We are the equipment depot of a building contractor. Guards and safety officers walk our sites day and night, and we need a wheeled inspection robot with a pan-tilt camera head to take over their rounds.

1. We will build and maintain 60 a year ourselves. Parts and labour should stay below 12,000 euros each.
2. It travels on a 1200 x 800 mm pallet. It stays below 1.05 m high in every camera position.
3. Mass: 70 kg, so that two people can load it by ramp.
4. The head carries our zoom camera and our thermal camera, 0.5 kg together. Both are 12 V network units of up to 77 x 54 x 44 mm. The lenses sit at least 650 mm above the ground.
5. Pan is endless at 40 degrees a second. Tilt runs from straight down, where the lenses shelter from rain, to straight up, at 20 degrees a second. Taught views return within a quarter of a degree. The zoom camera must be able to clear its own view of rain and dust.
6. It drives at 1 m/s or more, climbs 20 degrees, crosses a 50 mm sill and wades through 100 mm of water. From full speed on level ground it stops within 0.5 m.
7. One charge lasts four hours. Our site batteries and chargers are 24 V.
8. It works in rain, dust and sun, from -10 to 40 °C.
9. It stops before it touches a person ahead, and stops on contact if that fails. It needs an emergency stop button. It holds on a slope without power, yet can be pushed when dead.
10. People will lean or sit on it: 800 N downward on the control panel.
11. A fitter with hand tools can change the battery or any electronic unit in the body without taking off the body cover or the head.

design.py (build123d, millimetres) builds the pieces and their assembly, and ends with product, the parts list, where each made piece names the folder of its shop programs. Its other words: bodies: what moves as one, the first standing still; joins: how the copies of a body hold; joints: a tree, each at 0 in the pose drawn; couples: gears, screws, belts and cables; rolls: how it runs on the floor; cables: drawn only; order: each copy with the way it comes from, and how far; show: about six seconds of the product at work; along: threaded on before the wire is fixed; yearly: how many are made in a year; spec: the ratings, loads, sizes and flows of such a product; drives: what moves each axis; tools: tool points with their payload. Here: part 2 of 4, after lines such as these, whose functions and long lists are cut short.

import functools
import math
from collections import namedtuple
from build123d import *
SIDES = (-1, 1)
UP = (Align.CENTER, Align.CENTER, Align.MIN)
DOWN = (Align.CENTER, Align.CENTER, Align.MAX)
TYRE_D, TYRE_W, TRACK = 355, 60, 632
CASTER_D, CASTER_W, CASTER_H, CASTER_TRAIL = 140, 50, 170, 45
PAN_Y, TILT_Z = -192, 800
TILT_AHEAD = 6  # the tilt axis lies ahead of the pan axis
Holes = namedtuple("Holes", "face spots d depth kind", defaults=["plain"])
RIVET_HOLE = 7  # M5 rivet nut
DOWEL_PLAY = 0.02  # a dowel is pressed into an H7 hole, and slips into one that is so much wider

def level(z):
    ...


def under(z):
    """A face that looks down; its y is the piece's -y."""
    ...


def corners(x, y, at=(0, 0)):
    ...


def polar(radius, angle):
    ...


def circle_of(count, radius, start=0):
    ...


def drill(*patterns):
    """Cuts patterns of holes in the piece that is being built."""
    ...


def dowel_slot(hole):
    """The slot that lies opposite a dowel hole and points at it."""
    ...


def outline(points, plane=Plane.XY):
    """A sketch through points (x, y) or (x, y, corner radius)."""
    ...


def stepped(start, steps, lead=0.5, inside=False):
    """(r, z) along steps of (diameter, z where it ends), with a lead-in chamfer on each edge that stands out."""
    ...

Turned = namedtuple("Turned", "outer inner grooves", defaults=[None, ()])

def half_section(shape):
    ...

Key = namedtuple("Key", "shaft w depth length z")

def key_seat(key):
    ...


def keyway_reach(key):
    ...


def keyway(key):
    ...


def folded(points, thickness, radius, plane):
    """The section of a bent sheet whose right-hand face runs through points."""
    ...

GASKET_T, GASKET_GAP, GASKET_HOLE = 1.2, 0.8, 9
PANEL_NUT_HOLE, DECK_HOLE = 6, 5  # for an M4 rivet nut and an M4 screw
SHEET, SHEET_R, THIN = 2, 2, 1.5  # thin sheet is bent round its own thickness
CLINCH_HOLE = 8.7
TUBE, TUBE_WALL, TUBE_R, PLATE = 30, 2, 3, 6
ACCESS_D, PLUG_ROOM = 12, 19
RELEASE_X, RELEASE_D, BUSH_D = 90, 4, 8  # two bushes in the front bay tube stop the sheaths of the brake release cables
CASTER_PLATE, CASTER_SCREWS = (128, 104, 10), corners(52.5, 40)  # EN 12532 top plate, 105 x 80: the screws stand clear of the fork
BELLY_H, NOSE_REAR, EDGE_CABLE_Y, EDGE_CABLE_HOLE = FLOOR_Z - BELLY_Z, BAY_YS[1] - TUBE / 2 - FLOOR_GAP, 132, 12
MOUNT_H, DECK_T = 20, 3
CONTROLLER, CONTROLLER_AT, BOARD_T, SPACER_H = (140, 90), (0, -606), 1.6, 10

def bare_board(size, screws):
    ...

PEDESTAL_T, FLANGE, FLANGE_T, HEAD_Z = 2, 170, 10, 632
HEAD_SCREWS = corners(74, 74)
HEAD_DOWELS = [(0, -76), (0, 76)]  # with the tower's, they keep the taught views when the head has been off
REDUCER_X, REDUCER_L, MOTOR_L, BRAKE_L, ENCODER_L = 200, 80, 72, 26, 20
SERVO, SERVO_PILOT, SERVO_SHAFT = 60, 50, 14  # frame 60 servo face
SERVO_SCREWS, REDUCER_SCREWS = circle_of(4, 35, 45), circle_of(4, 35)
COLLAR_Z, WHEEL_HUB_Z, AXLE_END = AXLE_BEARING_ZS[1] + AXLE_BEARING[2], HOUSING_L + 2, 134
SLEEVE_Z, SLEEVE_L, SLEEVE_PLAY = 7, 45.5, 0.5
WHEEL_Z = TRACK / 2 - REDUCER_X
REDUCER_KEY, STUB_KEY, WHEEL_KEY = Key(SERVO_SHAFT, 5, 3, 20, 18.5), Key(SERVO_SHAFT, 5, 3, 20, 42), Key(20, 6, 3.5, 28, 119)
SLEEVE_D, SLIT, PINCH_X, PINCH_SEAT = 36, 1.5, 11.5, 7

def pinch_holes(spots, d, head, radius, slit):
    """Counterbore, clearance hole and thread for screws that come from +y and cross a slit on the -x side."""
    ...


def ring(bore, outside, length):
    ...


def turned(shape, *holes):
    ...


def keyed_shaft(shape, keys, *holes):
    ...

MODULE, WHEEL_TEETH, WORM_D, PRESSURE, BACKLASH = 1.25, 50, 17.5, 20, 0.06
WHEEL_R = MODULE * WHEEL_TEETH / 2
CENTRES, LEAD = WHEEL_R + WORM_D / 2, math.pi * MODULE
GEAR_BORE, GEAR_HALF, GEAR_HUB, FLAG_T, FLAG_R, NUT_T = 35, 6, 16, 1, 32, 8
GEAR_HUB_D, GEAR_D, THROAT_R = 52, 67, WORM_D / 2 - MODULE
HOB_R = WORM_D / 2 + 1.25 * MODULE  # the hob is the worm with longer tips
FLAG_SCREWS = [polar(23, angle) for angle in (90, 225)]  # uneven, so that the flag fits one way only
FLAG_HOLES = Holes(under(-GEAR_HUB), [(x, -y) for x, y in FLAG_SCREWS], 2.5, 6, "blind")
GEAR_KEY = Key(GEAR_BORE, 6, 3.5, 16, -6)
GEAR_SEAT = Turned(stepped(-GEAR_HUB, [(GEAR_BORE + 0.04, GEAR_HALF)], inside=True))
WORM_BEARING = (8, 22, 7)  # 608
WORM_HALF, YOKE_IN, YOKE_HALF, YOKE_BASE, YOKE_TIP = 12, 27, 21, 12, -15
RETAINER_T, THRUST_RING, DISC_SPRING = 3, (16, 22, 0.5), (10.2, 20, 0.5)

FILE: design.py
DISC_FITTED = 0.7  # 1.15 free: it pushes the far bearing's sliding outer ring with 250 N, against 160 N of thrust at the rated torque
FAR_SHIFT = THRUST_RING[2] + DISC_FITTED
YOKE_OUT = YOKE_IN + WORM_BEARING[2]
WORM_BEARING_ZS = (FAR_SHIFT - YOKE_OUT, YOKE_IN)
PULLEY_END, PULLEY_L, BELT_X, STEPPER_X = 54.5, 16, 43, 32.5
WORM_STEPS = [(8.005, FAR_SHIFT - YOKE_IN), (12, -WORM_HALF), (WORM_D + 2 * MODULE, WORM_HALF), (12, YOKE_IN), (8.005, YOKE_OUT), (7.98, PULLEY_END)]  # bearing seats k5
WORM = Turned(stepped(WORM_BEARING_ZS[0], WORM_STEPS))
WORM_ROOT = WORM_D / 2 - 1.25 * MODULE
WORM_TIP = LEAD / 2 - 2.5 * MODULE * math.tan(math.radians(PRESSURE))  # width of the groove's floor
WORM_FLAT, WORM_FLAT_L = 3.5, 8
# Two dowels place each yoke. Their holes are reamed in one set-up with the bore that carries the wheel, so the centres hold to 0.05 with no setting
YOKE_FLOOR_SCREWS, YOKE_SIDE_SCREWS, YOKE_DOWELS = ([(s * x, (YOKE_BASE + YOKE_HALF) / 2) for s in SIDES] for x in (18, 9, 29))
RETAINER_SCREWS = [(0, -16), (0, 16)]
YOKE_ENDS = [Plane((s * YOKE_OUT, 0, 0), x_dir=(0, 1, 0), z_dir=(s, 0, 0)) for s in SIDES]
YOKE_FLOOR_HOLES = Holes(level(YOKE_HALF), YOKE_FLOOR_SCREWS, 4.5, 2 * YOKE_HALF)
YOKE_SIDE_HOLES = Holes(level(YOKE_HALF), YOKE_SIDE_SCREWS, 4, 9, "blind")
YOKE_DOWEL_HOLES = Holes(level(YOKE_HALF), YOKE_DOWELS, 4 + DOWEL_PLAY, 2 * YOKE_HALF + 1, "dowel")
YOKE_END_HOLES = [Holes(end, RETAINER_SCREWS, 3, WORM_BEARING[2], "tapped") for end in YOKE_ENDS]
YOKE_BORE = Holes(YOKE_ENDS[1], [(0, 0)], WORM_BEARING[1], 2 * YOKE_OUT, "reamed")
SWITCH_SCREWS = [(-CENTRES, -4), (-CENTRES, 5)]
SWITCH_PLATE_HOLES = Holes(level(RETAINER_T), SWITCH_SCREWS, 3, RETAINER_T, "tapped")
RETAINER_HOLES = Holes(level(RETAINER_T), RETAINER_SCREWS, 3.4, RETAINER_T, "sunk")
STEPPER_SCREWS = corners(15.5, 15.5)  # NEMA 17
ANGLE_T, ANGLE_LEG, ANGLE_FOOT, ANGLE_SCREWS = 2.5, 40, 25, [(-15, -18.5), (15, -18.5)]
ANGLE_FOOT_FACE = Plane((0, ANGLE_T - YOKE_HALF, 0), x_dir=(1, 0, 0), z_dir=(0, 1, 0))
ANGLE_HOLES = [Holes(level(ANGLE_T), [(0, 0)], 22.5, ANGLE_T), Holes(level(ANGLE_T), STEPPER_SCREWS, 3.4, ANGLE_T), Holes(ANGLE_FOOT_FACE, ANGLE_SCREWS, 5, ANGLE_T)]
PULLEY_TEETH, PAN_BELT, TILT_BELT = (40, 20), 95.79, 48.58  # centres of the 252 and 158 GT2 belts


def gap_floor(z):
    return CENTRES - math.sqrt(HOB_R ** 2 - z ** 2)


def gap_flank(r, z, side):
    """How far the worm's thread sweeps from the middle of a gap, in degrees, at radius r and height z of the wheel."""
    angles = []
    for k in range(41):
        y = gap_floor(z) + (r - gap_floor(z)) * k / 40
        thread = LEAD / 4 + BACKLASH / 2 + (WORM_D / 2 - math.hypot(CENTRES - y, z)) * math.tan(math.radians(PRESSURE)) + side * MODULE / 2 * math.atan2(z, CENTRES - y)
        x = math.sqrt(max(r * r - y * y, 0))
        angles.append(thread / WHEEL_R + abs(math.atan2(x, y) - x / WHEEL_R))
    return side * math.degrees(max(angles))


def gear_section(z):
    """The teeth of the worm wheel at height z, before their tips are turned."""
    step, root, tip, edges = 360 / WHEEL_TEETH, gap_floor(z), gap_floor(z) + 2.5 * MODULE, []
    flanks = [[(r, step / 2 + gap_flank(max(r, root + MODULE / 4), z, s)) for r in (root, (root + tip) / 2, tip)] for s in SIDES]
    for k in range(WHEEL_TEETH):
        near, far, beyond = ([(*polar(r, n * step + angle), z) for r, angle in flank] for flank, n in zip(flanks + flanks[:1], (k, k, k + 1)))
        edges += [Edge.make_spline(near), Edge.make_line(near[0], far[0]), Edge.make_spline(far), Edge.make_line(far[-1], beyond[-1])]
    return Wire(edges)


def make_worm_wheel():
    """The stock wheel for 40 centres. Its throated teeth wrap the worm and touch it along lines: 190 MPa at the rated 5 N m, 270 at the peak."""
    with BuildPart() as wheel:
        add(Solid.make_loft([gear_section(GEAR_HALF * k / 3) for k in range(-3, 4)]))
        Cylinder(GEAR_D / 2, 2 * GEAR_HUB, mode=Mode.INTERSECT)
        Torus(CENTRES, THROAT_R, mode=Mode.SUBTRACT)
        with Locations((0, 0, -GEAR_HALF)):
            Cylinder(GEAR_HUB_D / 2, GEAR_HUB - GEAR_HALF, align=DOWN)
        revolve(half_section(GEAR_SEAT), Axis.Z, mode=Mode.SUBTRACT)
        extrude(keyway(GEAR_KEY), amount=GEAR_HUB, both=True, mode=Mode.SUBTRACT)
        drill(FLAG_HOLES)
    return wheel.part


def make_worm():
    mouth, turns = WORM_D / 2 + 1.25 * MODULE, 4
    spread = WORM_TIP / 2 + (mouth - WORM_ROOT) * math.tan(math.radians(PRESSURE))
    with BuildPart() as groove:
        with BuildLine() as path:
            Helix(LEAD, LEAD, WORM_D / 2)
        sweep(outline([(WORM_ROOT, -WORM_TIP / 2), (mouth, -spread), (mouth, spread), (WORM_ROOT, WORM_TIP / 2)], Plane.XZ), path.wire(), is_frenet=True)
    with BuildPart() as worm:
        revolve(half_section(WORM), Axis.Z)
        for k in range(-turns, turns):
            add(groove.part.moved(Pos(0, 0, k * LEAD)), mode=Mode.SUBTRACT)
        with Locations((-WORM_FLAT, 0, PULLEY_END)):  # for the pulley's set screw
            Box(2, 8, WORM_FLAT_L, align=(Align.MAX, Align.CENTER, Align.MAX), mode=Mode.SUBTRACT)
    return worm.part


def yoke_outline():
    half = [(YOKE_IN, YOKE_BASE, 5.5), (YOKE_IN, YOKE_TIP), (YOKE_OUT, YOKE_TIP), (YOKE_OUT, YOKE_HALF)]
    return outline(half + [(-p[0], *p[1:]) for p in half[::-1]])


def make_worm_yoke():
    with BuildPart() as yoke:
        extrude(yoke_outline(), amount=YOKE_HALF, both=True)
        drill(YOKE_BORE, YOKE_FLOOR_HOLES, YOKE_SIDE_HOLES, YOKE_DOWEL_HOLES, *YOKE_END_HOLES)
    return yoke.part


def make_bearing_retainer():
    with BuildPart() as plate:
        with BuildSketch():
            RectangleRounded(-2 * YOKE_TIP, 2 * YOKE_HALF - 1, 3)
            Circle(9, mode=Mode.SUBTRACT)
        extrude(amount=RETAINER_T)
        drill(RETAINER_HOLES)
    return plate.part


def make_switch_plate():
    """The seat of the far bearing's disc spring, with an arm for the home switch."""
    with BuildPart() as plate:
        add(make_bearing_retainer())
        Cylinder(WORM_BEARING[1] / 2, RETAINER_T, align=UP)
        extrude(outline([(YOKE_TIP, -10), (YOKE_TIP, 11), (-CENTRES - 7, 11, 3), (-CENTRES - 7, -10, 3)]), amount=RETAINER_T)
        drill(SWITCH_PLATE_HOLES)
    return plate.part


def make_home_flag():
    """Half a disc, screwed to the keyed wheel: the switch tells on which side of home the axis stands, and the edge is home."""
    with BuildPart() as flag:
        with BuildSketch():
            Circle(FLAG_R)
            split(bisect_by=Plane.XZ)
            Circle(GEAR_HUB_D / 2)
            Circle(GEAR_BORE / 2 + 0.15, mode=Mode.SUBTRACT)
            Rectangle(keyway_reach(GEAR_KEY), GEAR_KEY.w + 0.3, align=(Align.MIN, Align.CENTER), mode=Mode.SUBTRACT)
        extrude(amount=FLAG_T)
        drill(Holes(level(FLAG_T), FLAG_SCREWS, 2.7, FLAG_T))
    return flag.part


def make_motor_angle():
    a, t = YOKE_HALF, ANGLE_T
    with BuildPart() as angle:
        extrude(outline([(-a, 0), (ANGLE_LEG - a, 0), (ANGLE_LEG - a, t), (t - a, t), (t - a, ANGLE_FOOT), (-a, ANGLE_FOOT)], Plane.YZ), amount=a, both=True)
        drill(*ANGLE_HOLES)
    return angle.part


# ---- Pan base, spindle and hub
CAST_WALL, CAST_DRAFT = 5, 1.2
BASE, BASE_T, BASE_EDGE_R, BASE_H, CONE_R = 186, 11, 1, 68, (68, 63)
PAN_SEAL, PAN_BEARING, PAN_SPACER = (90, 110, 8), (35, 55, 10), 20  # 6907
SPINDLE_Z, SPINDLE_FOOT, SPINDLE_FOOT_T, SPINDLE_SHOULDER = HEAD_Z + BASE_T, 64, 8, 17
PAN_BEARING_ZS = (SPINDLE_Z + SPINDLE_SHOULDER, SPINDLE_Z + SPINDLE_SHOULDER + PAN_BEARING[2] + PAN_SPACER)
PAN_GEAR_Z = PAN_BEARING_ZS[1] + PAN_BEARING[2] + PAN_SPACER + FLAG_T + GEAR_HUB
SPINDLE_NUT = PAN_GEAR_Z + GEAR_HALF - SPINDLE_Z
SPINDLE_L = SPINDLE_NUT + NUT_T + 2
SPINDLE_SCREWS, SLIP_RING_SCREWS, HUB_SCREWS = circle_of(4, 26.5, 45), circle_of(2, 13.8), corners(32.5, 19)
SPINDLE_KEY = GEAR_KEY._replace(z=PAN_GEAR_Z - SPINDLE_Z + GEAR_KEY.z)
SPINDLE = Turned(stepped(0, [(SPINDLE_FOOT - 0.06, SPINDLE_FOOT_T), (40, SPINDLE_SHOULDER), (GEAR_BORE, SPINDLE_L)]), stepped(0, [(22.5, SPINDLE_L)], 0, inside=True), [(GEAR_BORE, 32.6, SPINDLE_NUT - 2.5, 3)])
SPINDLE_HOLES = [Holes(under(0), SPINDLE_SCREWS, 5, SPINDLE_FOOT_T, "tapped"), Holes(level(SPINDLE_L), SLIP_RING_SCREWS, 2.5, 5, "blind")]
BASE_BORE = 24
BASE_UNDER_HOLES = [Holes(under(0), HEAD_SCREWS, 9, BASE_T), Holes(under(0), SPINDLE_SCREWS, 5.5, BASE_T), Holes(under(0), SPINDLE_SCREWS, 10, 5.5), Holes(under(0), [(0, 0)], BASE_BORE, BASE_T + 2)]
BASE_DOWEL_HOLE = Holes(under(0), HEAD_DOWELS[:1], 6 + DOWEL_PLAY, 7, "dowel")
HUB_Z, TUB_Z, SEAM_Z, HOOD_TOP = 655, 703, 762, 876
HUB_PILOT, HUB_TOP = 60, TUB_Z - HUB_Z
HUB = Turned(stepped(0, [(66, 30), (PAN_SEAL[0], HUB_TOP), (HUB_PILOT - 0.05, HUB_TOP + 4)], 1),
             stepped(0, [(PAN_BEARING[1] - 0.02, PAN_BEARING_ZS[1] + PAN_BEARING[2] - HUB_Z), (50, HUB_TOP + 4)], inside=True), [(PAN_BEARING[1], 58, PAN_BEARING_ZS[0] - HUB_Z - 2.15, 2.15)])
HUB_HOLES = Holes(level(HUB_TOP), HUB_SCREWS, 5, 13, "blind")
PAN_INNER_SPACER, PAN_OUTER_SPACER = ring(35.2, 40, PAN_SPACER), ring(50, 54.8, PAN_SPACER)


def base_casting():
    with BuildPart() as base:
        with BuildSketch():
            RectangleRounded(BASE, BASE, 14)
        extrude(amount=BASE_T, taper=2)
        fillet(base.edges().group_by(Axis.Z)[-1], BASE_EDGE_R)
        with Locations((0, 0, BASE_T)):
            Cone(*CONE_R, BASE_H - BASE_T, align=UP)
        fillet(base.edges().group_by(Axis.Z)[-1], 3)
        with BuildSketch(level(BASE_T)):  # the flat boss at the rear
            with Locations((0, -60)):
                RectangleRounded(40, 22, 4)
        extrude(amount=42, taper=2)
        fillet(base.faces().filter_by(Plane.XY).sort_by(Axis.Z)[1].inner_wires()[0].edges(), 2)
        with Locations((0, 0, BASE_T + 2)):
            Cone(51.5, 53, BASE_H - BASE_T - 2, align=UP, mode=Mode.SUBTRACT)
        fillet(base.edges().filter_by_position(Axis.Z, BASE_T + 1.9, BASE_T + 2.1), 4)
    return base.part


def make_pan_base():
    with BuildPart() as base:
        add(base_casting())
        drill(Holes(level(BASE_H), [(0, 0)], PAN_SEAL[1], PAN_SEAL[2] + 0.5), Holes(level(BASE_T + 2), [(0, 0)], SPINDLE_FOOT, 2))
        drill(*BASE_UNDER_HOLES, BASE_DOWEL_HOLE)
        extrude(dowel_slot(BASE_DOWEL_HOLE), amount=-BASE_DOWEL_HOLE.depth, mode=Mode.SUBTRACT)
    return base.part


def make_pan_spindle():
    return keyed_shaft(SPINDLE, [SPINDLE_KEY], *SPINDLE_HOLES)


def make_pan_hub():
    return turned(HUB, HUB_HOLES)


def make_pan_inner_spacer():
    return turned(PAN_INNER_SPACER)


def make_pan_outer_spacer():
    return turned(PAN_OUTER_SPACER)


# ---- Centre housing: the tub holds the pan drive, the hood the tilt drive
HOUSING, HOUSING_R, EDGE_R = (137, 190), 10, 6
TUB_H, HOOD_H = SEAM_Z - GASKET_GAP - TUB_Z, HOOD_TOP - SEAM_Z
SEAM_SCREWS, COLUMN_R, SEAM_GRIP = corners(58, 86), 6.5, 21
TILT_GEAR_X = 22
TUB_PAD_Z, HOOD_PAD_Z = PAN_GEAR_Z - YOKE_HALF - TUB_Z, TILT_Z + CENTRES + YOKE_HALF - SEAM_Z
PAN_YOKE_SCREWS, MESH_DOWELS = ([(x, CENTRES + y) for x, y in spots] for spots in (YOKE_FLOOR_SCREWS, YOKE_DOWELS))
PAN_ANGLE_SCREWS = [(STEPPER_X - v, CENTRES - PAN_BELT + u) for u, v in ANGLE_SCREWS]
TILT_YOKE_SCREWS = [(x, CENTRES + y) for x, y in YOKE_SIDE_SCREWS]
TILT_ANGLE_SCREWS = [(TILT_GEAR_X - TILT_BELT + u, TILT_AHEAD + STEPPER_X - v) for u, v in ANGLE_SCREWS]
HEAD_BOARD, HEAD_BOARD_Y, HEAD_BOARD_SCREWS = (96, 46), -61, corners(43, 18)
BOARD_BOSSES = [(x, y + HEAD_BOARD_Y) for x, y in HEAD_BOARD_SCREWS]
# Each stepper driver loses 1.9 W at 1.4 A rms, and 0.2 W at rest. Vias, a gap pad and a cast rib lead it into the roof: about 15 K/W, so 95 C in a hood of 65
STEP_DRIVER_X, STEP_DRIVER_Y, HEAT_RIB, GAP_PAD_T = -27, 6.5, (26, 12), 1
HEAT_RIB_AT, HEAT_RIB_Z = (STEP_DRIVER_X, HEAD_BOARD_Y), HOOD_PAD_Z + GAP_PAD_T
VENT_FACE = Plane((0, 1.5 - HOUSING[1] / 2, 30), x_dir=(1, 0, 0), z_dir=(0, -1, 0))
VENT_SEAT = 22
VENT_HOLE = Holes(VENT_FACE, [(0, 0)], 12, CAST_WALL, "tapped")
TUB_PAD_HOLES = Holes(level(TUB_PAD_Z), PAN_YOKE_SCREWS + PAN_ANGLE_SCREWS, 4, 9.2, "blind")
TUB_DOWEL_HOLES = Holes(level(TUB_PAD_Z), MESH_DOWELS, 4, 9, "dowel")
TUB_UNDER_HOLES = [Holes(under(0), SEAM_SCREWS, 8, TUB_H - SEAM_GRIP), Holes(under(0), HUB_SCREWS, 5.5, CAST_WALL)]
TUB_MOUTHS = Holes(under(0), SEAM_SCREWS, 13, 3)  # they notch the rounded lower edge
TUB_SEAM_HOLES = Holes(level(TUB_H), SEAM_SCREWS, 4.5, SEAM_GRIP)
CARTRIDGE_X, CARTRIDGE_D, CARTRIDGE_FLANGE, CARTRIDGE_T, CHEEK_X = 65, 54, 70, 4, 58
CARTRIDGE_SCREWS = circle_of(4, 30.5, 45)
CHEEKS = [Plane((s * CARTRIDGE_X, TILT_AHEAD, TILT_Z - SEAM_Z), x_dir=(0, 1, 0), z_dir=(s, 0, 0)) for s in SIDES]
CHEEK_HOLES = [Holes(cheek, CARTRIDGE_SCREWS, 3, 9, "tapped") for cheek in CHEEKS]
# The tilt yoke is screwed to a ledge on the right cheek from outside, under the pod
LEDGE_X, LEDGE_Z, LEDGE_GRIP = TILT_GEAR_X + YOKE_HALF, HOOD_PAD_Z - 11, 18
LEDGE_SEAT = CHEEKS[1].offset(LEDGE_X + LEDGE_GRIP - CARTRIDGE_X)
LEDGE_HOLES = [Holes(LEDGE_SEAT.offset(7), TILT_YOKE_SCREWS, 8, 7), Holes(LEDGE_SEAT, TILT_YOKE_SCREWS, 4.5, LEDGE_GRIP), Holes(LEDGE_SEAT.offset(7), MESH_DOWELS, 4, LEDGE_GRIP + 9, "dowel")]
HOOD_HOLES = [Holes(under(0), SEAM_SCREWS, 4, 10, "blind"), Holes(under(HOOD_PAD_Z), [(x, -y) for x, y in TILT_ANGLE_SCREWS], 4, 9.2, "blind"),
              Holes(under(HOOD_PAD_Z), [(x, -y) for x, y in BOARD_BOSSES], 3, 8, "blind")]


def housing_body(height, way):
    with BuildPart() as body:
        for z in (0, height):
            lean = z * math.tan(math.radians(CAST_DRAFT))
            with BuildSketch(level(way * z)):
                RectangleRounded(HOUSING[0] - 2 * lean, HOUSING[1] - 2 * lean, HOUSING_R - lean)
        loft(ruled=True)
        fillet(body.edges().group_by(Axis.Z)[-(way > 0)], EDGE_R)
    return body.part


def housing_cup(height, way, cheeks=False):
    """A drafted cup with a screw column in each corner; its rim lies on z = 0 and its floor toward way."""
    with BuildPart() as room:
        with BuildSketch():
            Rectangle(HOUSING[0] - 2 * CAST_WALL, HOUSING[1] - 2 * CAST_WALL)
            with Locations(*corners(SEAM_SCREWS[2][0] + COLUMN_R, SEAM_SCREWS[2][1] + COLUMN_R)):
                RectangleRounded(4 * COLUMN_R, 4 * COLUMN_R, COLUMN_R, mode=Mode.SUBTRACT)
            if cheeks:
                with Locations(*[(s * (CHEEK_X + 10), TILT_AHEAD) for s in SIDES]):
                    RectangleRounded(20, CARTRIDGE_FLANGE + 8, 9, mode=Mode.SUBTRACT)
        extrude(amount=way * (height - CAST_WALL), taper=CAST_DRAFT)
        fillet(room.edges().group_by(Axis.Z)[-(way > 0)], 2)
    with BuildPart() as cup:
        add(housing_body(height, way))
        add(room.part, mode=Mode.SUBTRACT)
    return cup.part


def tub_casting(stock=0):
    with BuildPart() as tub:
        add(housing_cup(TUB_H, -1).moved(Pos(0, 0, TUB_H)))
        with Locations(*[(x, y, CAST_WALL) for x, y in PAN_ANGLE_SCREWS]):
            Cone(7.5, 6, TUB_PAD_Z - CAST_WALL + stock, align=UP)
        with BuildSketch(level(CAST_WALL)):
            for screw_at, dowel_at in zip(PAN_YOKE_SCREWS, MESH_DOWELS):
                SlotCenterPoint((Vector(screw_at) + Vector(dowel_at)) / 2, dowel_at, 15)
        extrude(amount=TUB_PAD_Z - CAST_WALL + stock, taper=8)
    return tub.part


def make_tub():
    with BuildPart() as tub:
        add(tub_casting())
        drill(Holes(under(0), [(0, 0)], HUB_PILOT, CAST_WALL), Holes(VENT_FACE.offset(2), [(0, 0)], VENT_SEAT, 2))
        drill(VENT_HOLE, TUB_PAD_HOLES, TUB_DOWEL_HOLES, TUB_SEAM_HOLES, TUB_MOUTHS, *TUB_UNDER_HOLES)
    return tub.part


def hood_casting(stock=0):
    with BuildPart() as hood:
        add(housing_cup(HOOD_H, 1, cheeks=True))
        with Locations(*[(x, y, HOOD_H - CAST_WALL) for x, y in TILT_ANGLE_SCREWS + BOARD_BOSSES]):
            Cone(5, 6.5, HOOD_H - CAST_WALL - HOOD_PAD_Z + stock, align=DOWN)
        with BuildSketch(level(HOOD_H - CAST_WALL)):
            with Locations((LEDGE_X - 2.5, TILT_AHEAD)):
                RectangleRounded(23, 2 * YOKE_OUT + 2, 2, align=(Align.MIN, Align.CENTER))
        extrude(amount=LEDGE_Z - HOOD_H + CAST_WALL, taper=CAST_DRAFT)
        with BuildSketch(level(HOOD_H - CAST_WALL)):
            with Locations(HEAT_RIB_AT):
                SlotOverall(HEAT_RIB[0] + 2, HEAT_RIB[1] + 2, rotation=90)
        extrude(amount=HEAT_RIB_Z - HOOD_H + CAST_WALL - stock, taper=5)
    return hood.part


def make_hood():
    with BuildPart() as hood:
        add(hood_casting())
        for cheek in CHEEKS:
            drill(Holes(cheek.offset(5), [(0, 0)], CARTRIDGE_FLANGE + 0.6, 5), Holes(cheek, [(0, 0)], CARTRIDGE_D, 10))
        with Locations((LEDGE_X, TILT_AHEAD, HOOD_PAD_Z + 1)):
            Box(5, 2 * YOKE_OUT + 4, 20, align=(Align.MAX, Align.CENTER, Align.MAX), mode=Mode.SUBTRACT)
        drill(*CHEEK_HOLES, *HOOD_HOLES, *LEDGE_HOLES)
    return hood.part


def make_head_board():
    return bare_board(HEAD_BOARD, HEAD_BOARD_SCREWS)


def make_gap_pad():
    with BuildPart() as pad:
        with BuildSketch():
            SlotOverall(*HEAT_RIB, rotation=90)
        extrude(amount=GAP_PAD_T)
    return pad.part


def seam_gasket(size, radius, width, screws, pad=7):
    with BuildPart() as gasket:
        with BuildSketch():
            Rectangle(*size)
            Rectangle(size[0] - 2 * width, size[1] - 2 * width, mode=Mode.SUBTRACT)
            with Locations(*corners(screws[2][0] + pad, screws[2][1] + pad)):
                RectangleRounded(4 * pad, 4 * pad, pad)
            RectangleRounded(size[0] - 0.6, size[1] - 0.6, radius, mode=Mode.INTERSECT)
        extrude(amount=GASKET_T)
        drill(Holes(level(GASKET_T), screws, GASKET_HOLE, GASKET_T))
    return gasket.part


def make_housing_gasket():
    return seam_gasket(HOUSING, HOUSING_R, CAST_WALL, SEAM_SCREWS)


# ---- Slip ring fork: it stands on the pan yoke, with its origin between the dowels, and turns the slip ring's rotor by two flats, so the leads carry no torque
SLIP_STUB_D, SLIP_STUB_TOP, SLIP_FLATS, SLIP_FLAT_L = 8, 11, 6, 7
FORK_FLOAT = 0.5  # beside each flat: the rotor is centred by its own bearings alone
FORK_FOOT, FORK_W, FORK_R, FORK_LEAD = (72, 16), 18, 3, 1.5
FORK_SLOT = (SLIP_FLATS + 2 * FORK_FLOAT, 14)
FORK_TIP = -MESH_DOWELS[0][1] - FORK_SLOT[1] / 2
FORK_RISE = 2  # the crank lifts the prongs clear of the slip ring's screws, which stand still
FORK_PATH = [(FORK_TIP, FORK_RISE), (-28, FORK_RISE), (-16, 0), (FORK_FOOT[1] / 2, 0)]
FORK_SCREWS, FORK_RELIEFS, FORK_DOWELS = ([(x, 0) for x, _ in spots] for spots in (YOKE_SIDE_SCREWS, YOKE_FLOOR_SCREWS, YOKE_DOWELS))
FORK_HOLES = [Holes(level(SHEET), FORK_SCREWS, 4.5, SHEET), Holes(level(SHEET), FORK_RELIEFS, 8.5, SHEET)]  # the larger pair passes the heads of the yoke's screws
PAN_DOWEL_PROUD = 5  # above the yoke, for the fork's hole and slot
FORK_DOWEL_HOLE = Holes(level(SHEET), FORK_DOWELS[:1], 4 + DOWEL_PLAY, SHEET, "reamed")
FORK_DOWEL_SLOT = Holes(level(0), FORK_DOWELS[:1], 4.2, SHEET)


def fork_outline(tip):
    """The fork seen from above, with its prongs ending at y = tip."""
    gap, x, y = FORK_SLOT[0] / 2, FORK_FOOT[0] / 2, FORK_FOOT[1] / 2
    half = [(gap, tip + FORK_SLOT[1], FORK_R), (gap, tip + FORK_LEAD), (gap + FORK_LEAD, tip), (FORK_W / 2, tip, FORK_R), (FORK_W / 2, -y, FORK_R), (x, -y, FORK_R), (x, y, FORK_R)]
    return outline(half + [(-p[0], *p[1:]) for p in half[::-1]])

def make_slip_ring_fork():
    with BuildPart() as fork:
        extrude(folded(FORK_PATH, SHEET, SHEET_R, Plane.YZ), amount=FORK_FOOT[0] / 2, both=True)
        extrude(fork_outline(FORK_TIP), amount=FORK_RISE + SHEET, mode=Mode.INTERSECT)
        extrude(dowel_slot(FORK_DOWEL_SLOT), amount=SHEET, mode=Mode.SUBTRACT)
        drill(*FORK_HOLES, FORK_DOWEL_HOLE)
    return fork.part


# ---- Tilt shaft, along z, and its bearings
TILT_BEARING, TILT_SEAL, TILT_SHOULDER = (25, 42, 9), (25, 37, 7), 50  # 6905
POD_X, POD_PLATE_T, POD_HUB_L, POD_BORE, SHAFT_BORE = 71, 5, 22, 22, 10
POD_GLAND, TILT_SPRING = (29, 3.3), (36, 41.8, 1.5)  # seat of the O-ring that shuts the keyway off; wave spring, 3 high when free, behind the left bearing's sliding outer ring
POD_SEAT_X, BORE_LEAD = POD_X + POD_GLAND[1], 0.8
SHAFT_END, TILT_NUT = POD_X + POD_HUB_L, TILT_GEAR_X + GEAR_HALF
TILT_COLLAR = TILT_GEAR_X - GEAR_HUB - FLAG_T
TILT_BEARING_ZS = (TILT_SPRING[2] - TILT_SHOULDER - TILT_BEARING[2], TILT_SHOULDER)
TILT_SHAFT = Turned(stepped(-SHAFT_END, [(POD_BORE - 0.02, -POD_SEAT_X), (24.98, TILT_BEARING_ZS[0] - 1), (25.01, TILT_BEARING_ZS[0] + TILT_BEARING[2]), (29, TILT_COLLAR - 4), (38, TILT_COLLAR),
                                         (GEAR_BORE, TILT_NUT + NUT_T + 2), (29, TILT_SHOULDER), (25.01, TILT_SHOULDER + TILT_BEARING[2]), (24.98, POD_SEAT_X), (POD_BORE - 0.02, SHAFT_END)]),
                    stepped(-SHAFT_END, [(SHAFT_BORE, SHAFT_END)], BORE_LEAD, inside=True), [(GEAR_BORE, 32.6, TILT_NUT - 2.5, 3)])
TILT_KEY = GEAR_KEY._replace(z=TILT_GEAR_X + GEAR_KEY.z)
POD_KEYS = [Key(POD_BORE, 6, 3.5, 12, s * (POD_SEAT_X + 7)) for s in SIDES]
CABLE_PORT_X, PORT_D = -34, 12
PORT_SEAT = Plane((0, -12, CABLE_PORT_X), x_dir=(1, 0, 0), z_dir=(0, -1, 0))
CABLE_PORT = [Holes(PORT_SEAT.offset(3), [(0, 0)], 16, 3), Holes(PORT_SEAT, [(0, 0)], PORT_D, 12)]
CARTRIDGE = Turned(stepped(TILT_SHOULDER - CARTRIDGE_X, [(CARTRIDGE_D - 0.04, 0), (CARTRIDGE_FLANGE, CARTRIDGE_T)]),
                   stepped(TILT_SHOULDER - CARTRIDGE_X, [(TILT_BEARING[1], TILT_SHOULDER + TILT_BEARING[2] - CARTRIDGE_X), (TILT_SEAL[1], CARTRIDGE_T)], inside=True))
CARTRIDGE_HOLES = Holes(level(CARTRIDGE_T), CARTRIDGE_SCREWS, 3.4, CARTRIDGE_T, "sunk")
POD_PILOT, POD_FLANGE_TOP, POD_FLANGE_SCREWS = 34, 10, circle_of(4, 25, 45)
POD_HUB_D, POD_SLIT, POD_SLIT_Z = 42, 2, POD_FLANGE_TOP + 1.5  # half of the hub is cut free, and one screw clamps it on the shaft
POD_PINCH_HOLES = pinch_holes([(16, POD_HUB_L - 4.5)], 4, 7.5, POD_HUB_D / 2, POD_SLIT)
POD_FLANGE = Turned(stepped(0, [(POD_PILOT - 0.2, POD_PLATE_T), (58, POD_FLANGE_TOP), (POD_HUB_D, POD_HUB_L)]), stepped(0, [POD_GLAND, (POD_BORE, POD_HUB_L)], 0.3, inside=True))
POD_FLANGE_HOLES = Holes(level(POD_FLANGE_TOP), POD_FLANGE_SCREWS, 4.5, POD_FLANGE_TOP - POD_PLATE_T)


def make_tilt_shaft():
    return keyed_shaft(TILT_SHAFT, [TILT_KEY, *POD_KEYS], *CABLE_PORT)


def make_tilt_cartridge():
    return turned(CARTRIDGE, CARTRIDGE_HOLES)


def make_pod_flange():
    with BuildPart() as flange:
        revolve(half_section(POD_FLANGE), Axis.Z)
        extrude(keyway(POD_KEYS[0]), amount=POD_HUB_L, mode=Mode.SUBTRACT)
        with Locations((0, 0, POD_SLIT_Z)):
            for width, height in ((POD_HUB_D, SLIT), (POD_SLIT, POD_HUB_L)):
                Box(POD_HUB_D, width, height, align=(Align.MAX, Align.CENTER, Align.MIN), mode=Mode.SUBTRACT)
        drill(POD_FLANGE_HOLES, *POD_PINCH_HOLES)
    return flange.part


# ---- Pods: x along the line of sight, z outward from the rim
POD, POD_END, POD_DEPTH, POD_END_R, POD_EDGE_R = (184, 134), (171, 114), 98, 14, 4
POD_WALL, WINDOW_WALL = 4.5, 12
POD_SCREWS, POD_COLUMN_R = corners(84, 59), 10
POD_RIM = POD_PLATE_T + GASKET_GAP
LENS_Z, POD_LEAN = 46, (POD[0] - POD_END[0]) / 2 / POD_DEPTH
WINDOW_FACE = Plane((POD[0] / 2 - POD_LEAN * LENS_Z, 0, LENS_Z), x_dir=(0, 1, 0), z_dir=(1, 0, POD_LEAN))
RING_D, RING_T, GLASS_D, GLASS_T, APERTURE, O_RING_GAP = 72, 3, 50, 2, 42, 1.2
RING_SCREWS = circle_of(4, 30.5, 0)
WINDOW_SEATS = [(RING_D + 0.5, RING_T), (GLASS_D + 0.4, RING_T + GLASS_T + O_RING_GAP), (APERTURE, WINDOW_WALL + 1)]
WINDOW_HOLES = Holes(WINDOW_FACE.offset(-RING_T), RING_SCREWS, 3, 5.8, "blind")
RING_HOLES = Holes(level(RING_T), RING_SCREWS, 3.4, RING_T, "sunk")
POD_RIM_HOLES = Holes(under(0), POD_SCREWS, 4, 8, "blind")
WIPER_AT, WIPER_L, WIPER_LIFT, WIPER_T = (45, -32), 55, 3, 0.8
# The wiper motor goes in from outside. Its flange lies flush on an O-ring, in a pocket that is milled with the window's seats; unequal ears let it fit one way only, and clock it within 1 degree
WIPER_FACE = Plane(WINDOW_FACE.location * Pos(*WIPER_AT))
WIPER_MOTOR_D, WIPER_FLANGE, WIPER_FLANGE_T, WIPER_PLAY, WIPER_EARS = 16, (34, 22), 3, 0.2, [(-13.5, 0), (12, 0)]
WIPER_SEAT = WIPER_FACE.offset(-WIPER_FLANGE_T)
WIPER_BORE, WIPER_GLAND = Holes(WIPER_SEAT, [(0, 0)], WIPER_MOTOR_D + WIPER_PLAY, 16), Holes(WIPER_SEAT, [(0, 0)], 19.6, O_RING_GAP)
WIPER_HOLES = Holes(WIPER_SEAT, WIPER_EARS, 3, WINDOW_HOLES.depth, "blind")
SLED_W, SLED_Y, SLED_H, CAMERA_X = 70, -30, 66, 30
SLED_PATH = [(SLED_Y - 24, 0), (SLED_Y, 0), (SLED_Y, SLED_H)]
SLED_SCREWS, CAMERA_SCREWS = [(CAMERA_X + s * 25, SLED_Y - 15) for s in SIDES], [(CAMERA_X + s * 18, POD_RIM - POD_PLATE_T + LENS_Z) for s in SIDES]
POD_PLATE_HOLES = [Holes(under(0), POD_SCREWS, 4.5, POD_PLATE_T, "sunk"), Holes(level(POD_PLATE_T), POD_FLANGE_SCREWS + SLED_SCREWS, 4, POD_PLATE_T, "tapped")]


def pod_body(wall=0, front=0):
    with BuildPart() as body:
        for z in (0, POD_DEPTH - wall):
            length, width = (a + (b - a) * z / POD_DEPTH for a, b in zip(POD, POD_END))
            with BuildSketch(level(z)):
                with Locations(((wall - front) / 2, 0)):
                    Rectangle(length - wall - front, width - 2 * wall)
        loft(ruled=True)
        fillet(body.edges().group_by(Axis.Z)[-1].filter_by(lambda e: abs(e.center().Y) < 1), POD_END_R - wall)
        fillet(body.edges().filter_by(lambda e: e.center().Z > 1 and abs(e.center().Y) > 1), POD_EDGE_R)
    return body.part


@functools.cache
def pod_casting():
    with BuildPart() as room:
        add(pod_body(POD_WALL, WINDOW_WALL))
        with BuildSketch():
            with Locations(*corners(POD_SCREWS[2][0] + POD_COLUMN_R, POD_SCREWS[2][1] + POD_COLUMN_R)):
                RectangleRounded(4 * POD_COLUMN_R, 4 * POD_COLUMN_R, POD_COLUMN_R)
        extrude(amount=POD_DEPTH, taper=-CAST_DRAFT, mode=Mode.SUBTRACT)
    with BuildPart() as pod:
        add(pod_body())
        add(room.part, mode=Mode.SUBTRACT)
    return pod.part


def make_thermal_pod():
    with BuildPart() as pod:
        add(pod_casting())
        drill(*[Holes(WINDOW_FACE.offset(1), [(0, 0)], d, depth + 1) for d, depth in WINDOW_SEATS], WINDOW_HOLES, POD_RIM_HOLES)
    return pod.part


def wiper_flange(face, play=0):
    with BuildSketch(face) as flange:
        with Locations((-1, 0)):
            SlotOverall(WIPER_FLANGE[0] + play, WIPER_FLANGE[1] + play)
    return flange.sketch


def make_camera_pod():
    with BuildPart() as pod:
        add(make_thermal_pod())
        extrude(wiper_flange(WIPER_SEAT, WIPER_PLAY), amount=WIPER_FLANGE_T + 1, mode=Mode.SUBTRACT)
        drill(WIPER_BORE, WIPER_GLAND, WIPER_HOLES)
    return pod.part


def make_pod_plate():
    with BuildPart() as plate:
        with BuildSketch():
            RectangleRounded(*POD, POD_EDGE_R)
            Circle(POD_PILOT / 2, mode=Mode.SUBTRACT)
        extrude(amount=POD_PLATE_T)
        drill(*POD_PLATE_HOLES)
    return plate.part


def make_pod_gasket():
    return seam_gasket(POD, POD_EDGE_R, POD_WALL, POD_SCREWS, POD_COLUMN_R)


def make_window_ring():
    with BuildPart() as window_ring:
        Cylinder(RING_D / 2, RING_T, align=UP)
        drill(Holes(level(RING_T), [(0, 0)], APERTURE + 2.4, RING_T), RING_HOLES)
    return window_ring.part


def make_camera_sled():
    with BuildPart() as sled:
        extrude(folded(SLED_PATH, SHEET, SHEET_R, Plane.YZ.offset(CAMERA_X)), amount=SLED_W / 2, both=True)
        drill(Holes(level(SHEET), SLED_SCREWS, 4.5, SHEET), Holes(Plane.XZ.offset(SHEET - SLED_Y), CAMERA_SCREWS, 3.4, SHEET))
    return sled.part


WIPER_SHAFT, WIPER_FLAT = 5, 2
# The arm is a leaf of 0.8 N/mm, bent 3 degrees further than it sits. It presses with 1.5 N on the pin at the blade's middle; the cast wall's scatter doesn't enter
WIPER_W, WIPER_RISE, WIPER_BEND_R, WIPER_FREE, WIPER_EYE_R, WIPER_PRESS = 4, 2.4, 4, 3, 5.5, 0.2
WIPER_PATH = [(-WIPER_L - 5, WIPER_RISE), (-20, WIPER_RISE), (-9, 0), (-4, 0)]
BLADE_L, BLADE_PIN = 44, Plane((-WIPER_L, 0, 3.1), x_dir=(1, 0, 0), z_dir=(0, 1, 0)).location


def wiper_eye():
    with BuildSketch() as eye:
        Circle(WIPER_EYE_R)
        add(d_section(WIPER_SHAFT + 0.1, WIPER_FLAT + 0.05), mode=Mode.SUBTRACT)
    return eye.sketch


def make_wiper_arm():
    with BuildPart() as arm:
        extrude(wiper_eye(), amount=WIPER_T)
        extrude(folded(WIPER_PATH, WIPER_T, WIPER_BEND_R, Plane.XZ), amount=WIPER_W / 2, both=True)
    return arm.part


def d_section(d, flat):
    """A round section with a flat on its +x side."""
    with BuildSketch() as section:
        Circle(d / 2)
        with Locations((flat, 0)):
            Rectangle(d, d, align=(Align.MIN, Align.CENTER), mode=Mode.SUBTRACT)
    return section.sketch


# ---- Standard parts
CAP_HEADS = {2.5: (4.5, 2), 3: (5.5, 2.5), 4: (7, 3), 5: (8.5, 4), 6: (10, 5), 8: (13, 6)}  # ISO 4762: head, key
BUTTON_HEADS = {3: (5.7, 1.65, 2), 4: (7.6, 2.2, 2.5), 5: (9.5, 2.75, 3)}  # ISO 7380: head, height, key


def hexagon(flats, z):
    with BuildSketch(level(z)) as sketch:
        RegularPolygon(flats / 2, 6, major_radius=False)
    return sketch.sketch


def screw(d, length, head, key):
    with BuildPart() as piece:
        revolve(half_section(Turned([(0.38 * d, -length), (d / 2, 0.12 * d - length), *head])), Axis.Z)
        extrude(hexagon(key, head[-1][1]), amount=-0.45 * d, mode=Mode.SUBTRACT)
    return piece.part


@functools.cache
def make_cap_screw(d, length):
    head, key = CAP_HEADS[d]
    return screw(d, length, [(d / 2, 0), (head / 2, 0), (head / 2, 0.9 * d), (head / 2 - 0.1 * d, d)], key)


@functools.cache
def make_button_screw(d, length):
    head, high, key = BUTTON_HEADS[d]
    return screw(d, length, [(d / 2, 0), (head / 2, 0), (head / 2, 0.2 * high), (0.41 * head, 0.7 * high, d / 2), (0.24 * head, high)], key)


@functools.cache
def make_sunk_screw(d, length):
    return screw(d, length, [(d / 2, -0.62 * d), (1.12 * d, 0)], BUTTON_HEADS[d][2])


@functools.cache
def make_washer_screw(d, length, washer, thickness):
    """A cap screw with a captive washer, whose underside lies on z = 0."""
    head, key = CAP_HEADS[d]
    return screw(d, length - thickness, [(d / 2, 0), (washer / 2, 0), (washer / 2, thickness), (head / 2, thickness), (head / 2, thickness + 0.9 * d), (head / 2 - 0.1 * d, thickness + d)], key)


SHELL_SCREW, MOUNT_SCREW = (6, 16, 18, 1.6), (6, 8, 10.4, 0.7)


@functools.cache
def make_dowel(d, length):
    return turned(Turned(stepped(0, [(d, length)])))


@functools.cache
def make_disc_spring():
    bore, outside, thickness = DISC_SPRING
    return turned(Turned([(outside / 2, 0), (outside / 2, thickness)], [(bore / 2, DISC_FITTED - thickness), (bore / 2, DISC_FITTED)]))


@functools.cache
def make_ring(bore, outside, width):
    return turned(ring(bore, outside, width))


@functools.cache
def make_washer(bore, outside, thickness):
    with BuildPart() as washer:
        Cylinder(outside / 2, thickness, align=UP)
        Hole(bore / 2)
    return washer.part


RIVET_NUT_L = 9.8
RIVET_THREAD = Holes(under(-RIVET_NUT_L), [(0, 0)], 5, 5.5, "tapped")


@functools.cache
def make_rivet_nut():  # as set, without the collar behind the wall
    r = RIVET_HOLE / 2
    return turned(Turned([(r, -RIVET_NUT_L), (r, -0.5), (r + 0.5, 0)]), Holes(level(0), [(0, 0)], 5.6, RIVET_NUT_L - RIVET_THREAD.depth), RIVET_THREAD)


PLATE_NUT_THREAD = Holes(under(-11), [(0, 0)], 4, 5, "tapped")


@functools.cache
def make_plate_nut():  # as set, without the collar behind the wall
    return turned(Turned(stepped(-11, [(PANEL_NUT_HOLE, 0), (GASKET_HOLE, GASKET_GAP)], 0)), Holes(level(GASKET_GAP), [(0, 0)], 4.4, GASKET_GAP + 6), PLATE_NUT_THREAD)


def race_d(bore, outside):
    return bore + 0.32 * (outside - bore)


def make_inner_ring(bore, outside, width):
    return make_ring(bore, race_d(bore, outside), width)


def make_outer_ring(bore, outside, width):
    return make_ring(race_d(bore, outside) + 0.1, outside, width)


@functools.cache
def make_tilt_ring(outer):
    bore, outside, width = TILT_BEARING
    with BuildPart() as race:
        add((make_outer_ring if outer else make_inner_ring)(*TILT_BEARING))
        with Locations((0, 0, width / 2)):
            Torus(race_d(bore, outside) / 2, width / 5 + 0.05 * outer, mode=Mode.SUBTRACT if outer else Mode.ADD)
    return race.part


@functools.cache
def make_lip_seal(bore, outside, width):
    r, big = bore / 2, outside / 2
    return turned(Turned([(big, 0), (big, width)], [(r + 1, 0), (r + 1, width - 3.5), (r, width - 2.5), (r, width - 2), (r + 2.2, width - 1), (r + 2.2, 1.5), (big - 1.5, 1.5), (big - 1.5, width)]))


@functools.cache
def make_shaft_circlip(groove, lug, width, thickness=1.2, hole=2, wide=4, gap=3.6):  # DIN 471
    inner, across = groove / 2, gap / 2 + wide / 2
    with BuildPart() as clip:
        with BuildSketch() as flat:
            with Locations((0, 0.2 * width)):
                Circle(inner + 0.8 * width)
            with Locations((-across, -0.6 * inner), (across, -0.6 * inner)):
                Rectangle(wide, inner + lug, align=(Align.CENTER, Align.MAX))
            Circle(inner + lug, mode=Mode.INTERSECT)
            Circle(inner, mode=Mode.SUBTRACT)
            Rectangle(gap, inner + 2 * lug, align=(Align.CENTER, Align.MAX), mode=Mode.SUBTRACT)
            fillet(flat.vertices(), 0.15 * width)
            with Locations(*[(s * across, -math.sqrt((inner + lug - hole) ** 2 - across ** 2)) for s in SIDES]):
                Circle(hole / 2, mode=Mode.SUBTRACT)
        extrude(amount=thickness)
    return clip.part


@functools.cache
def make_bore_circlip(groove, lug, width, thickness, hole=2.5, gap=7.3):  # DIN 472
    outer, across = groove / 2, gap / 2 + hole
    turn = math.asin(across / (outer - lug + hole))
    with BuildPart() as clip:
        with BuildSketch() as flat:
            Circle(outer + width)
            with Locations((0, -0.2 * width)):
                Circle(outer - 0.8 * width, mode=Mode.SUBTRACT)
            with Locations(Rot(0, 0, math.degrees(turn)) * Pos(-gap / 4, -outer)):
                Rectangle(2 * hole + gap / 2, 2 * lug)
            mirror(about=Plane.YZ)
            Circle(outer, mode=Mode.INTERSECT)
            Rectangle(gap, 2 * outer, align=(Align.CENTER, Align.MAX), mode=Mode.SUBTRACT)
            fillet(flat.vertices(), 0.2 * width)
            with Locations(*[(s * across, -across / math.tan(turn)) for s in SIDES]):
                Circle(hole / 2, mode=Mode.SUBTRACT)
        extrude(amount=thickness)
    return clip.part


@functools.cache
def make_key(width, length):
    with BuildPart() as key:
        extrude(key_seat(Key(0, width, 0, length, 0)), amount=width)
    return key.part


def keyed(key):
    return Pos(key.shaft / 2 - key.depth, 0, key.z)


@functools.cache
def make_lock_nut():
    with BuildPart() as nut:
        revolve(half_section(Turned([(22, 0), (25.5, 1.5), (25.5, NUT_T)], [(GEAR_BORE / 2, 0), (GEAR_BORE / 2, NUT_T)])), Axis.Z)
        with PolarLocations(26, 4, 45):
            Box(4, 5, NUT_T, align=UP, mode=Mode.SUBTRACT)
    return nut.part


@functools.cache
def make_clinch_nut():
    return turned(Turned(stepped(-0.9, [(CLINCH_HOLE, 0), (11, 4)], 0), [(3, -0.9), (3, 4)]))


@functools.cache
def make_tube_plug(width, height, wall):
    with BuildPart() as plug:
        for less, amount in ((0, 3), (wall, -10)):
            with BuildSketch():
                RectangleRounded(width - 2 * less, height - 2 * less, TUBE_R - less)
            extrude(amount=amount)
    return plug.part


@functools.cache
def make_grommet():
    return turned(Turned(stepped(-TUBE / 2, [(BUSH_D, TUBE / 2), (12, TUBE / 2 + 2)]), stepped(-TUBE / 2, [(4.2, TUBE / 2 + 2)], inside=True)))


@functools.cache
def make_access_plug():
    return turned(Turned(stepped(-6, [(ACCESS_D, 0), (16, 1.5)])))


@functools.cache
def make_floor_grommet():
    return turned(Turned(stepped(-2, [(14, 0), (EDGE_CABLE_HOLE, THIN), (16, THIN + 2)]), stepped(-2, [(4.2, THIN + 2)], inside=True)))


MOUNT_HOLES = [Holes(level(MOUNT_H), [(0, 0)], 6, 6, "tapped"), Holes(under(0), [(0, 0)], 6, 6, "tapped")]
SPACER_HOLE = Holes(level(SPACER_H), [(0, 0)], 3, SPACER_H, "tapped")


@functools.cache
def make_rubber_mount():
    return turned(Turned(stepped(0, [(25, MOUNT_H)])), *MOUNT_HOLES)


@functools.cache
def make_board_spacer():
    with BuildPart() as spacer:
        extrude(hexagon(5.5, 0), amount=SPACER_H)
        drill(SPACER_HOLE)
    return spacer.part


# ---- Bought wheels; z outward from the middle of the tyre
RIM_R, RIM_HALF, BEAD_R, WINDOW_R, RIM_JOINT, WHEEL_HUB_R = 127, 25, 120, 113, 21, 17
RIM_BOLTS = circle_of(3, 97)
HUB_FACE = AXLE_END - WHEEL_Z + 1


@functools.cache
def make_tyre():
    r, w = TYRE_D / 2, TYRE_W / 2
    half = [(BEAD_R, RIM_JOINT), (RIM_R + 0.2, RIM_JOINT), (RIM_R + 1, RIM_HALF), (r - 32, w + 0.5, 40), (r - 5, w - 3, 14), (r, 6, 20)]
    with BuildPart() as tyre:
        revolve(outline(half + [(p[0], -p[1], *p[2:]) for p in half[::-1]], Plane.XZ), Axis.Z)
        for z in (-13, -5, 5, 13):
            revolve(outline(corners(4, 0.9, (r - 0.5, z)), Plane.XZ), Axis.Z, mode=Mode.SUBTRACT)
        for side in SIDES:  # sipes across the shoulders
            sipe = outline([(r + 2, side * 16), (r - 5, side * 16), (r - 11, side * (w - 5.5)), (r - 20, side * (w - 3)), (r - 20, side * (w + 2)), (r + 2, side * (w + 2))], Plane.XZ)
            cutter = extrude(sipe, amount=1.2, both=True, mode=Mode.PRIVATE)
            with PolarLocations(0, 40):
                add(cutter, mode=Mode.SUBTRACT)
    return tyre.part


def rim_windows():
    with BuildSketch() as window:
        tip = polar(WINDOW_R, 39)
        with BuildLine():
            Spline(tip, (46, 37), (31, 0), (46, -37), (tip[0], -tip[1]))
            ThreePointArc(tip, (WINDOW_R, 0), (tip[0], -tip[1]))
        make_face()
        fillet(window.vertices(), 2)
    return [window.sketch.rotate(Axis.Z, 60 + 120 * k).face() for k in range(3)]


@functools.cache
def make_inner_rim():
    hub = WHEEL_HUB_Z - WHEEL_Z
    with BuildPart() as rim:
        revolve(outline([(WHEEL_HUB_R, hub), (22, hub), (26, 6), (WINDOW_R + 1, 9), (WINDOW_R + 2, -RIM_HALF), (RIM_R, -RIM_HALF), (RIM_R, -RIM_JOINT), (BEAD_R, -RIM_JOINT),
                         (BEAD_R, RIM_JOINT), (15.5, RIM_JOINT), (15.5, HUB_FACE), (WHEEL_HUB_R, HUB_FACE)], Plane.XZ), Axis.Z)
        extrude(rim_windows(), amount=RIM_HALF, both=True, mode=Mode.SUBTRACT)
        drill(RIM_HOLES, Holes(level(RIM_JOINT), circle_of(3, 37), 5, 8))
    return rim.part


@functools.cache
def make_wheel_hub():  # cast into the rim
    with BuildPart() as hub:
        add(make_ring(WHEEL_KEY.shaft, 2 * WHEEL_HUB_R, HUB_FACE + WHEEL_Z - WHEEL_HUB_Z))
        extrude(keyway(WHEEL_KEY), amount=TYRE_W, mode=Mode.SUBTRACT)
    return hub.part


RIM_HOLES = Holes(level(RIM_JOINT), RIM_BOLTS, 6, 9, "tapped")


@functools.cache
def make_outer_rim():
    with BuildSketch() as keyhole:
        with BuildLine():
            ThreePointArc((36, 8.5), (27.5, 0), (36, -8.5))
            ThreePointArc((90, 14.4), (113, 0), (90, -14.4))
            for s in SIDES:
                ThreePointArc((36, s * 8.5), (64, s * 8.3), (90, s * 14.4))
        make_face()
    with BuildPart() as rim:
        revolve(outline([(15.5, RIM_JOINT), (RIM_R, RIM_JOINT), (RIM_R, RIM_HALF, 1.5), (60, RIM_HALF + 1.5, 400), (15.5, RIM_HALF + 1.5)], Plane.XZ), Axis.Z)
        extrude(rim_windows() + [keyhole.sketch.rotate(Axis.Z, 120 * k).face() for k in range(3)], amount=2 * RIM_HALF, both=True, mode=Mode.SUBTRACT)
    return rim.part


@functools.cache
def make_rim_bolt():
    return turned(Turned([(3, -8), (3, 0), (6.5, 0), (6.5, 5.5, 5), (0.5, 5.5)]))


# Caster: the plate's top on z = 0, the wheel trailing toward -y
CASTER_AXLE, FORK_X, FORK_T = (-CASTER_TRAIL, CASTER_D / 2 - CASTER_H), 35, 4


@functools.cache
def make_caster_plate():
    with BuildPart() as plate:
        with BuildSketch():
            RectangleRounded(*CASTER_PLATE)
        extrude(amount=-3)
        Cylinder(32, 9, align=DOWN)
        Cylinder(10, 19, align=DOWN)
        drill(Holes(level(0), CASTER_SCREWS, 9, 3))
    return plate.part


@functools.cache
def make_caster_fork():
    y, z = CASTER_AXLE
    with BuildPart() as fork:
        extrude(outline([(30, -16), (26, -45, 30), (y + 12, z - 14, 13), (y - 15, z - 14, 13), (-42, -16)], Plane.YZ), amount=FORK_X + FORK_T, both=True)
        extrude(outline([(-FORK_X, -20, 5), (FORK_X, -20, 5), (FORK_X, -CASTER_H), (-FORK_X, -CASTER_H)], Plane.XZ), amount=CASTER_D, both=True, mode=Mode.SUBTRACT)
        with Locations((0, 0, -9)):
            Cylinder(29, 7, align=DOWN)
        drill(Holes(level(0), [(0, 0)], 20.1, 20), Holes(Plane.YZ.offset(50), [CASTER_AXLE], 10, 100))
    return fork.part


@functools.cache
def make_caster_bolt():
    with BuildPart() as bolt:
        Cylinder(5, 106)
        for s in SIDES:
            extrude(hexagon(16, s * (FORK_X + FORK_T)), amount=s * 9)
    return bolt.part


@functools.cache
def make_caster_hub():
    half = [(5.05, FORK_X - 0.3), (14, FORK_X - 0.3), (34, 30, 20), (42, 23)]
    with BuildPart() as hub:
        revolve(outline(half + [(p[0], -p[1], *p[2:]) for p in half[::-1]], Plane.XZ), Axis.Z)
        for s in SIDES:
            with Locations((0, 0, s * 32)), PolarLocations(28, 8):
                Box(22, 2, 5, rotation=(0, s * 15, 0), mode=Mode.SUBTRACT)
    return hub.part


@functools.cache
def make_caster_tread():
    r, w = CASTER_D / 2, CASTER_W / 2
    return turned(Turned([(50, -w), (r - 2, 1 - w, 7), (r, -6, 40), (r, 6, 40), (r - 2, w - 1, 7), (50, w)], [(42, -23), (42, 23)]))


# ---- Bought drive units: z toward the shaft, the mounting face on z = 0
REDUCER_HOLES = Holes(under(-REDUCER_L), SERVO_SCREWS, 5, 14, "tapped")
INPUT_HOLE = Holes(Plane((-13, 0, 15 - REDUCER_L), x_dir=(0, 1, 0), z_dir=(-1, 0, 0)), [(0, 0)], 4, 6.5, "tapped")
SERVO_SOCKETS, SERVO_SOCKET_R = (-35, -MOTOR_L - BRAKE_L / 2, -MOTOR_L - BRAKE_L - ENCODER_L / 2), 36
LEVER_PIVOT = Plane((-35, 0, SERVO_SOCKETS[1]), x_dir=(0, 0, 1), z_dir=(0, 1, 0)).location  # the brake's release lever lies along the motor
LEVER_L, RELEASE_TRAVEL = RELEASE_X - REDUCER_X + REDUCER_L - SERVO_SOCKETS[1], 8


def servo_square(z, relieved=False):
    with BuildSketch(level(z)) as square:
        Rectangle(SERVO, SERVO)
        Circle(39.5, mode=Mode.INTERSECT)
        if relieved:
            with Locations(*corners(SERVO / 2, SERVO / 2)):
                RectangleRounded(21, 21, 5, mode=Mode.SUBTRACT)
    return square.sketch


def servo_section(top, length, socket, bore):
    with BuildPart() as section:
        extrude(servo_square(top, relieved=True), amount=-length)
        with Locations((SERVO_SOCKET_R, 0, socket)):
            Box(8, 14, 14, align=(Align.MAX, Align.CENTER, Align.CENTER))
        drill(Holes(level(top), [(0, 0)], *bore))
    return section.part


@functools.cache
def make_servo_stator():
    with BuildPart() as stator:
        add(servo_section(-7, MOTOR_L - 7, SERVO_SOCKETS[0], (31, MOTOR_L - 7)))
        extrude(servo_square(0), amount=-7)
        Cylinder(SERVO_PILOT / 2 - 0.01, 3, align=UP)
        drill(Holes(level(3), [(0, 0)], SERVO_SHAFT + 0.06, 10), Holes(level(0), SERVO_SCREWS, 5.5, 7))
    return stator.part


@functools.cache
def make_servo_brake():
    with BuildPart() as brake:
        add(servo_section(-MOTOR_L, BRAKE_L, SERVO_SOCKETS[1], (8.06, BRAKE_L)))
        with Locations(LEVER_PIVOT):  # the fork of the hand release
            with Locations((0, 0.5)):
                Box(12, 9, 10)
                Box(12, 9, 4.2, mode=Mode.SUBTRACT)
            Cylinder(1.5, 10)
    return brake.part


@functools.cache
def make_release_lever():
    with BuildPart() as lever:
        with BuildSketch():
            with Locations((LEVER_L / 2, 0)):
                SlotCenterToCenter(LEVER_L, 6)
            Circle(1.55, mode=Mode.SUBTRACT)
        extrude(amount=2, both=True)
    return lever.part


@functools.cache
def make_servo_encoder():
    return servo_section(-MOTOR_L - BRAKE_L, ENCODER_L, SERVO_SOCKETS[2], (8.06, ENCODER_L - 6))


@functools.cache
def make_servo_rotor():
    return keyed_shaft(Turned(stepped(-MOTOR_L - BRAKE_L - 12, [(8, 6 - MOTOR_L), (30, -12), (SERVO_SHAFT, 30)])), [REDUCER_KEY])


@functools.cache
def make_reducer_case():
    with BuildPart() as case:
        Cylinder(SERVO / 2 - 0.5, REDUCER_L, align=DOWN)
        extrude(servo_square(0).rotate(Axis.Z, 45), amount=-8)
        extrude(servo_square(-REDUCER_L), amount=22)
        Cylinder(SERVO_PILOT / 2 - 0.02, 3, align=UP)
        drill(Holes(level(3), [(0, 0)], 17.06, REDUCER_L), Holes(under(-REDUCER_L), [(0, 0)], 26.06, 33.05), Holes(under(-REDUCER_L), [(0, 0)], SERVO_PILOT, 4), Holes(level(0), REDUCER_SCREWS, 5.5, 8), REDUCER_HOLES)
        drill(Holes(Plane.XZ.offset(SERVO / 2), [(0, INPUT_HOLE.face.origin.Z)], 7, SERVO))
    return case.part


@functools.cache
def make_reducer_input():
    with BuildPart() as hub:
        revolve(half_section(Turned(stepped(5 - REDUCER_L, [(26, 33 - REDUCER_L), (17, -36)]))), Axis.Z)
        drill(Holes(under(5 - REDUCER_L), [(0, 0)], SERVO_SHAFT, 26), INPUT_HOLE)
        extrude(keyway(REDUCER_KEY).moved(Pos(0, 0, 5 - REDUCER_L)), amount=26, mode=Mode.SUBTRACT)
    return hub.part


@functools.cache
def make_reducer_output():
    return keyed_shaft(Turned(stepped(-35.5, [(17, SLEEVE_Z), (SERVO_SHAFT - 0.02, 30)])), [REDUCER_KEY])


STEPPER_L = 48
STEPPER_HOLES = Holes(level(0), STEPPER_SCREWS, 3, 4.5, "tapped")


@functools.cache
def make_stepper():
    with BuildPart() as motor:
        Box(42, 41.6, STEPPER_L, align=DOWN)
        chamfer(motor.edges().filter_by(Axis.Z), 4)
        Cylinder(11, 2, align=UP)
        Box(14, 6, STEPPER_L + 4, align=DOWN)
        drill(Holes(level(2), [(0, 0)], 5.06, 30), STEPPER_HOLES)
    return motor.part


@functools.cache
def make_stepper_shaft():
    with BuildPart() as shaft:
        Cylinder(2.5, 48)
        with Locations((0, 2, 9)):
            Box(5, 1, 15, align=(Align.CENTER, Align.MIN, Align.MIN), mode=Mode.SUBTRACT)
    return shaft.part


def pulley_hole(hub, bore, d):
    return Holes(Plane.YZ.offset(hub / 2), [(0, 3.5)], d, (hub - bore) / 2 + 0.6, "tapped")


WORM_PULLEY, MOTOR_PULLEY = (18, 8, 4), (16, 5, 3)  # hub, bore, set screw


@functools.cache
def make_pulley(teeth, hub, bore, set_screw):
    d = 2 * teeth / math.pi - 0.51  # GT2
    with BuildPart() as pulley:
        revolve(half_section(Turned(stepped(0, [(hub, 7), (d + 3, 8), (d, PULLEY_L - 1), (d + 3, PULLEY_L)], 0), [(bore / 2, 0), (bore / 2, PULLEY_L)])), Axis.Z)
        with Locations((0, 0, 8)), PolarLocations(d / 2 - 0.2, teeth):
            Cylinder(0.56, 7, align=UP, mode=Mode.SUBTRACT)
        drill(pulley_hole(hub, bore, set_screw))
    return pulley.part


@functools.cache
def make_set_screw(d, length):
    return screw(d, length, [(d / 2, 0)], d / 2)


@functools.cache
def make_belt(centres):
    big, small = (teeth / math.pi for teeth in PULLEY_TEETH)
    angle = math.degrees(math.acos((big - small) / centres))
    with BuildPart() as belt:
        with BuildSketch():
            for rise, mode in ((0.38, Mode.ADD), (-0.25, Mode.SUBTRACT)):
                a, b = Vector(polar(big + rise, angle)), Vector(polar(small + rise, angle)) + (centres, 0)
                with BuildLine():
                    for s in SIDES:
                        Line((a.X, s * a.Y), (b.X, s * b.Y))
                    ThreePointArc(a, (-big - rise, 0), (a.X, -a.Y))
                    ThreePointArc(b, (centres + small + rise, 0), (b.X, -b.Y))
                make_face(mode=mode)
            teeth = [a + (b - a).normalized() * k for k in range(5, int((b - a).length) - 3, 2)]
            with Locations(*[(p.X, s * p.Y) for p in teeth for s in SIDES]):
                Circle(0.55)
        extrude(amount=3, both=True)
    return belt.part


# ---- Bought parts of the head
SWITCH_BASE = 7
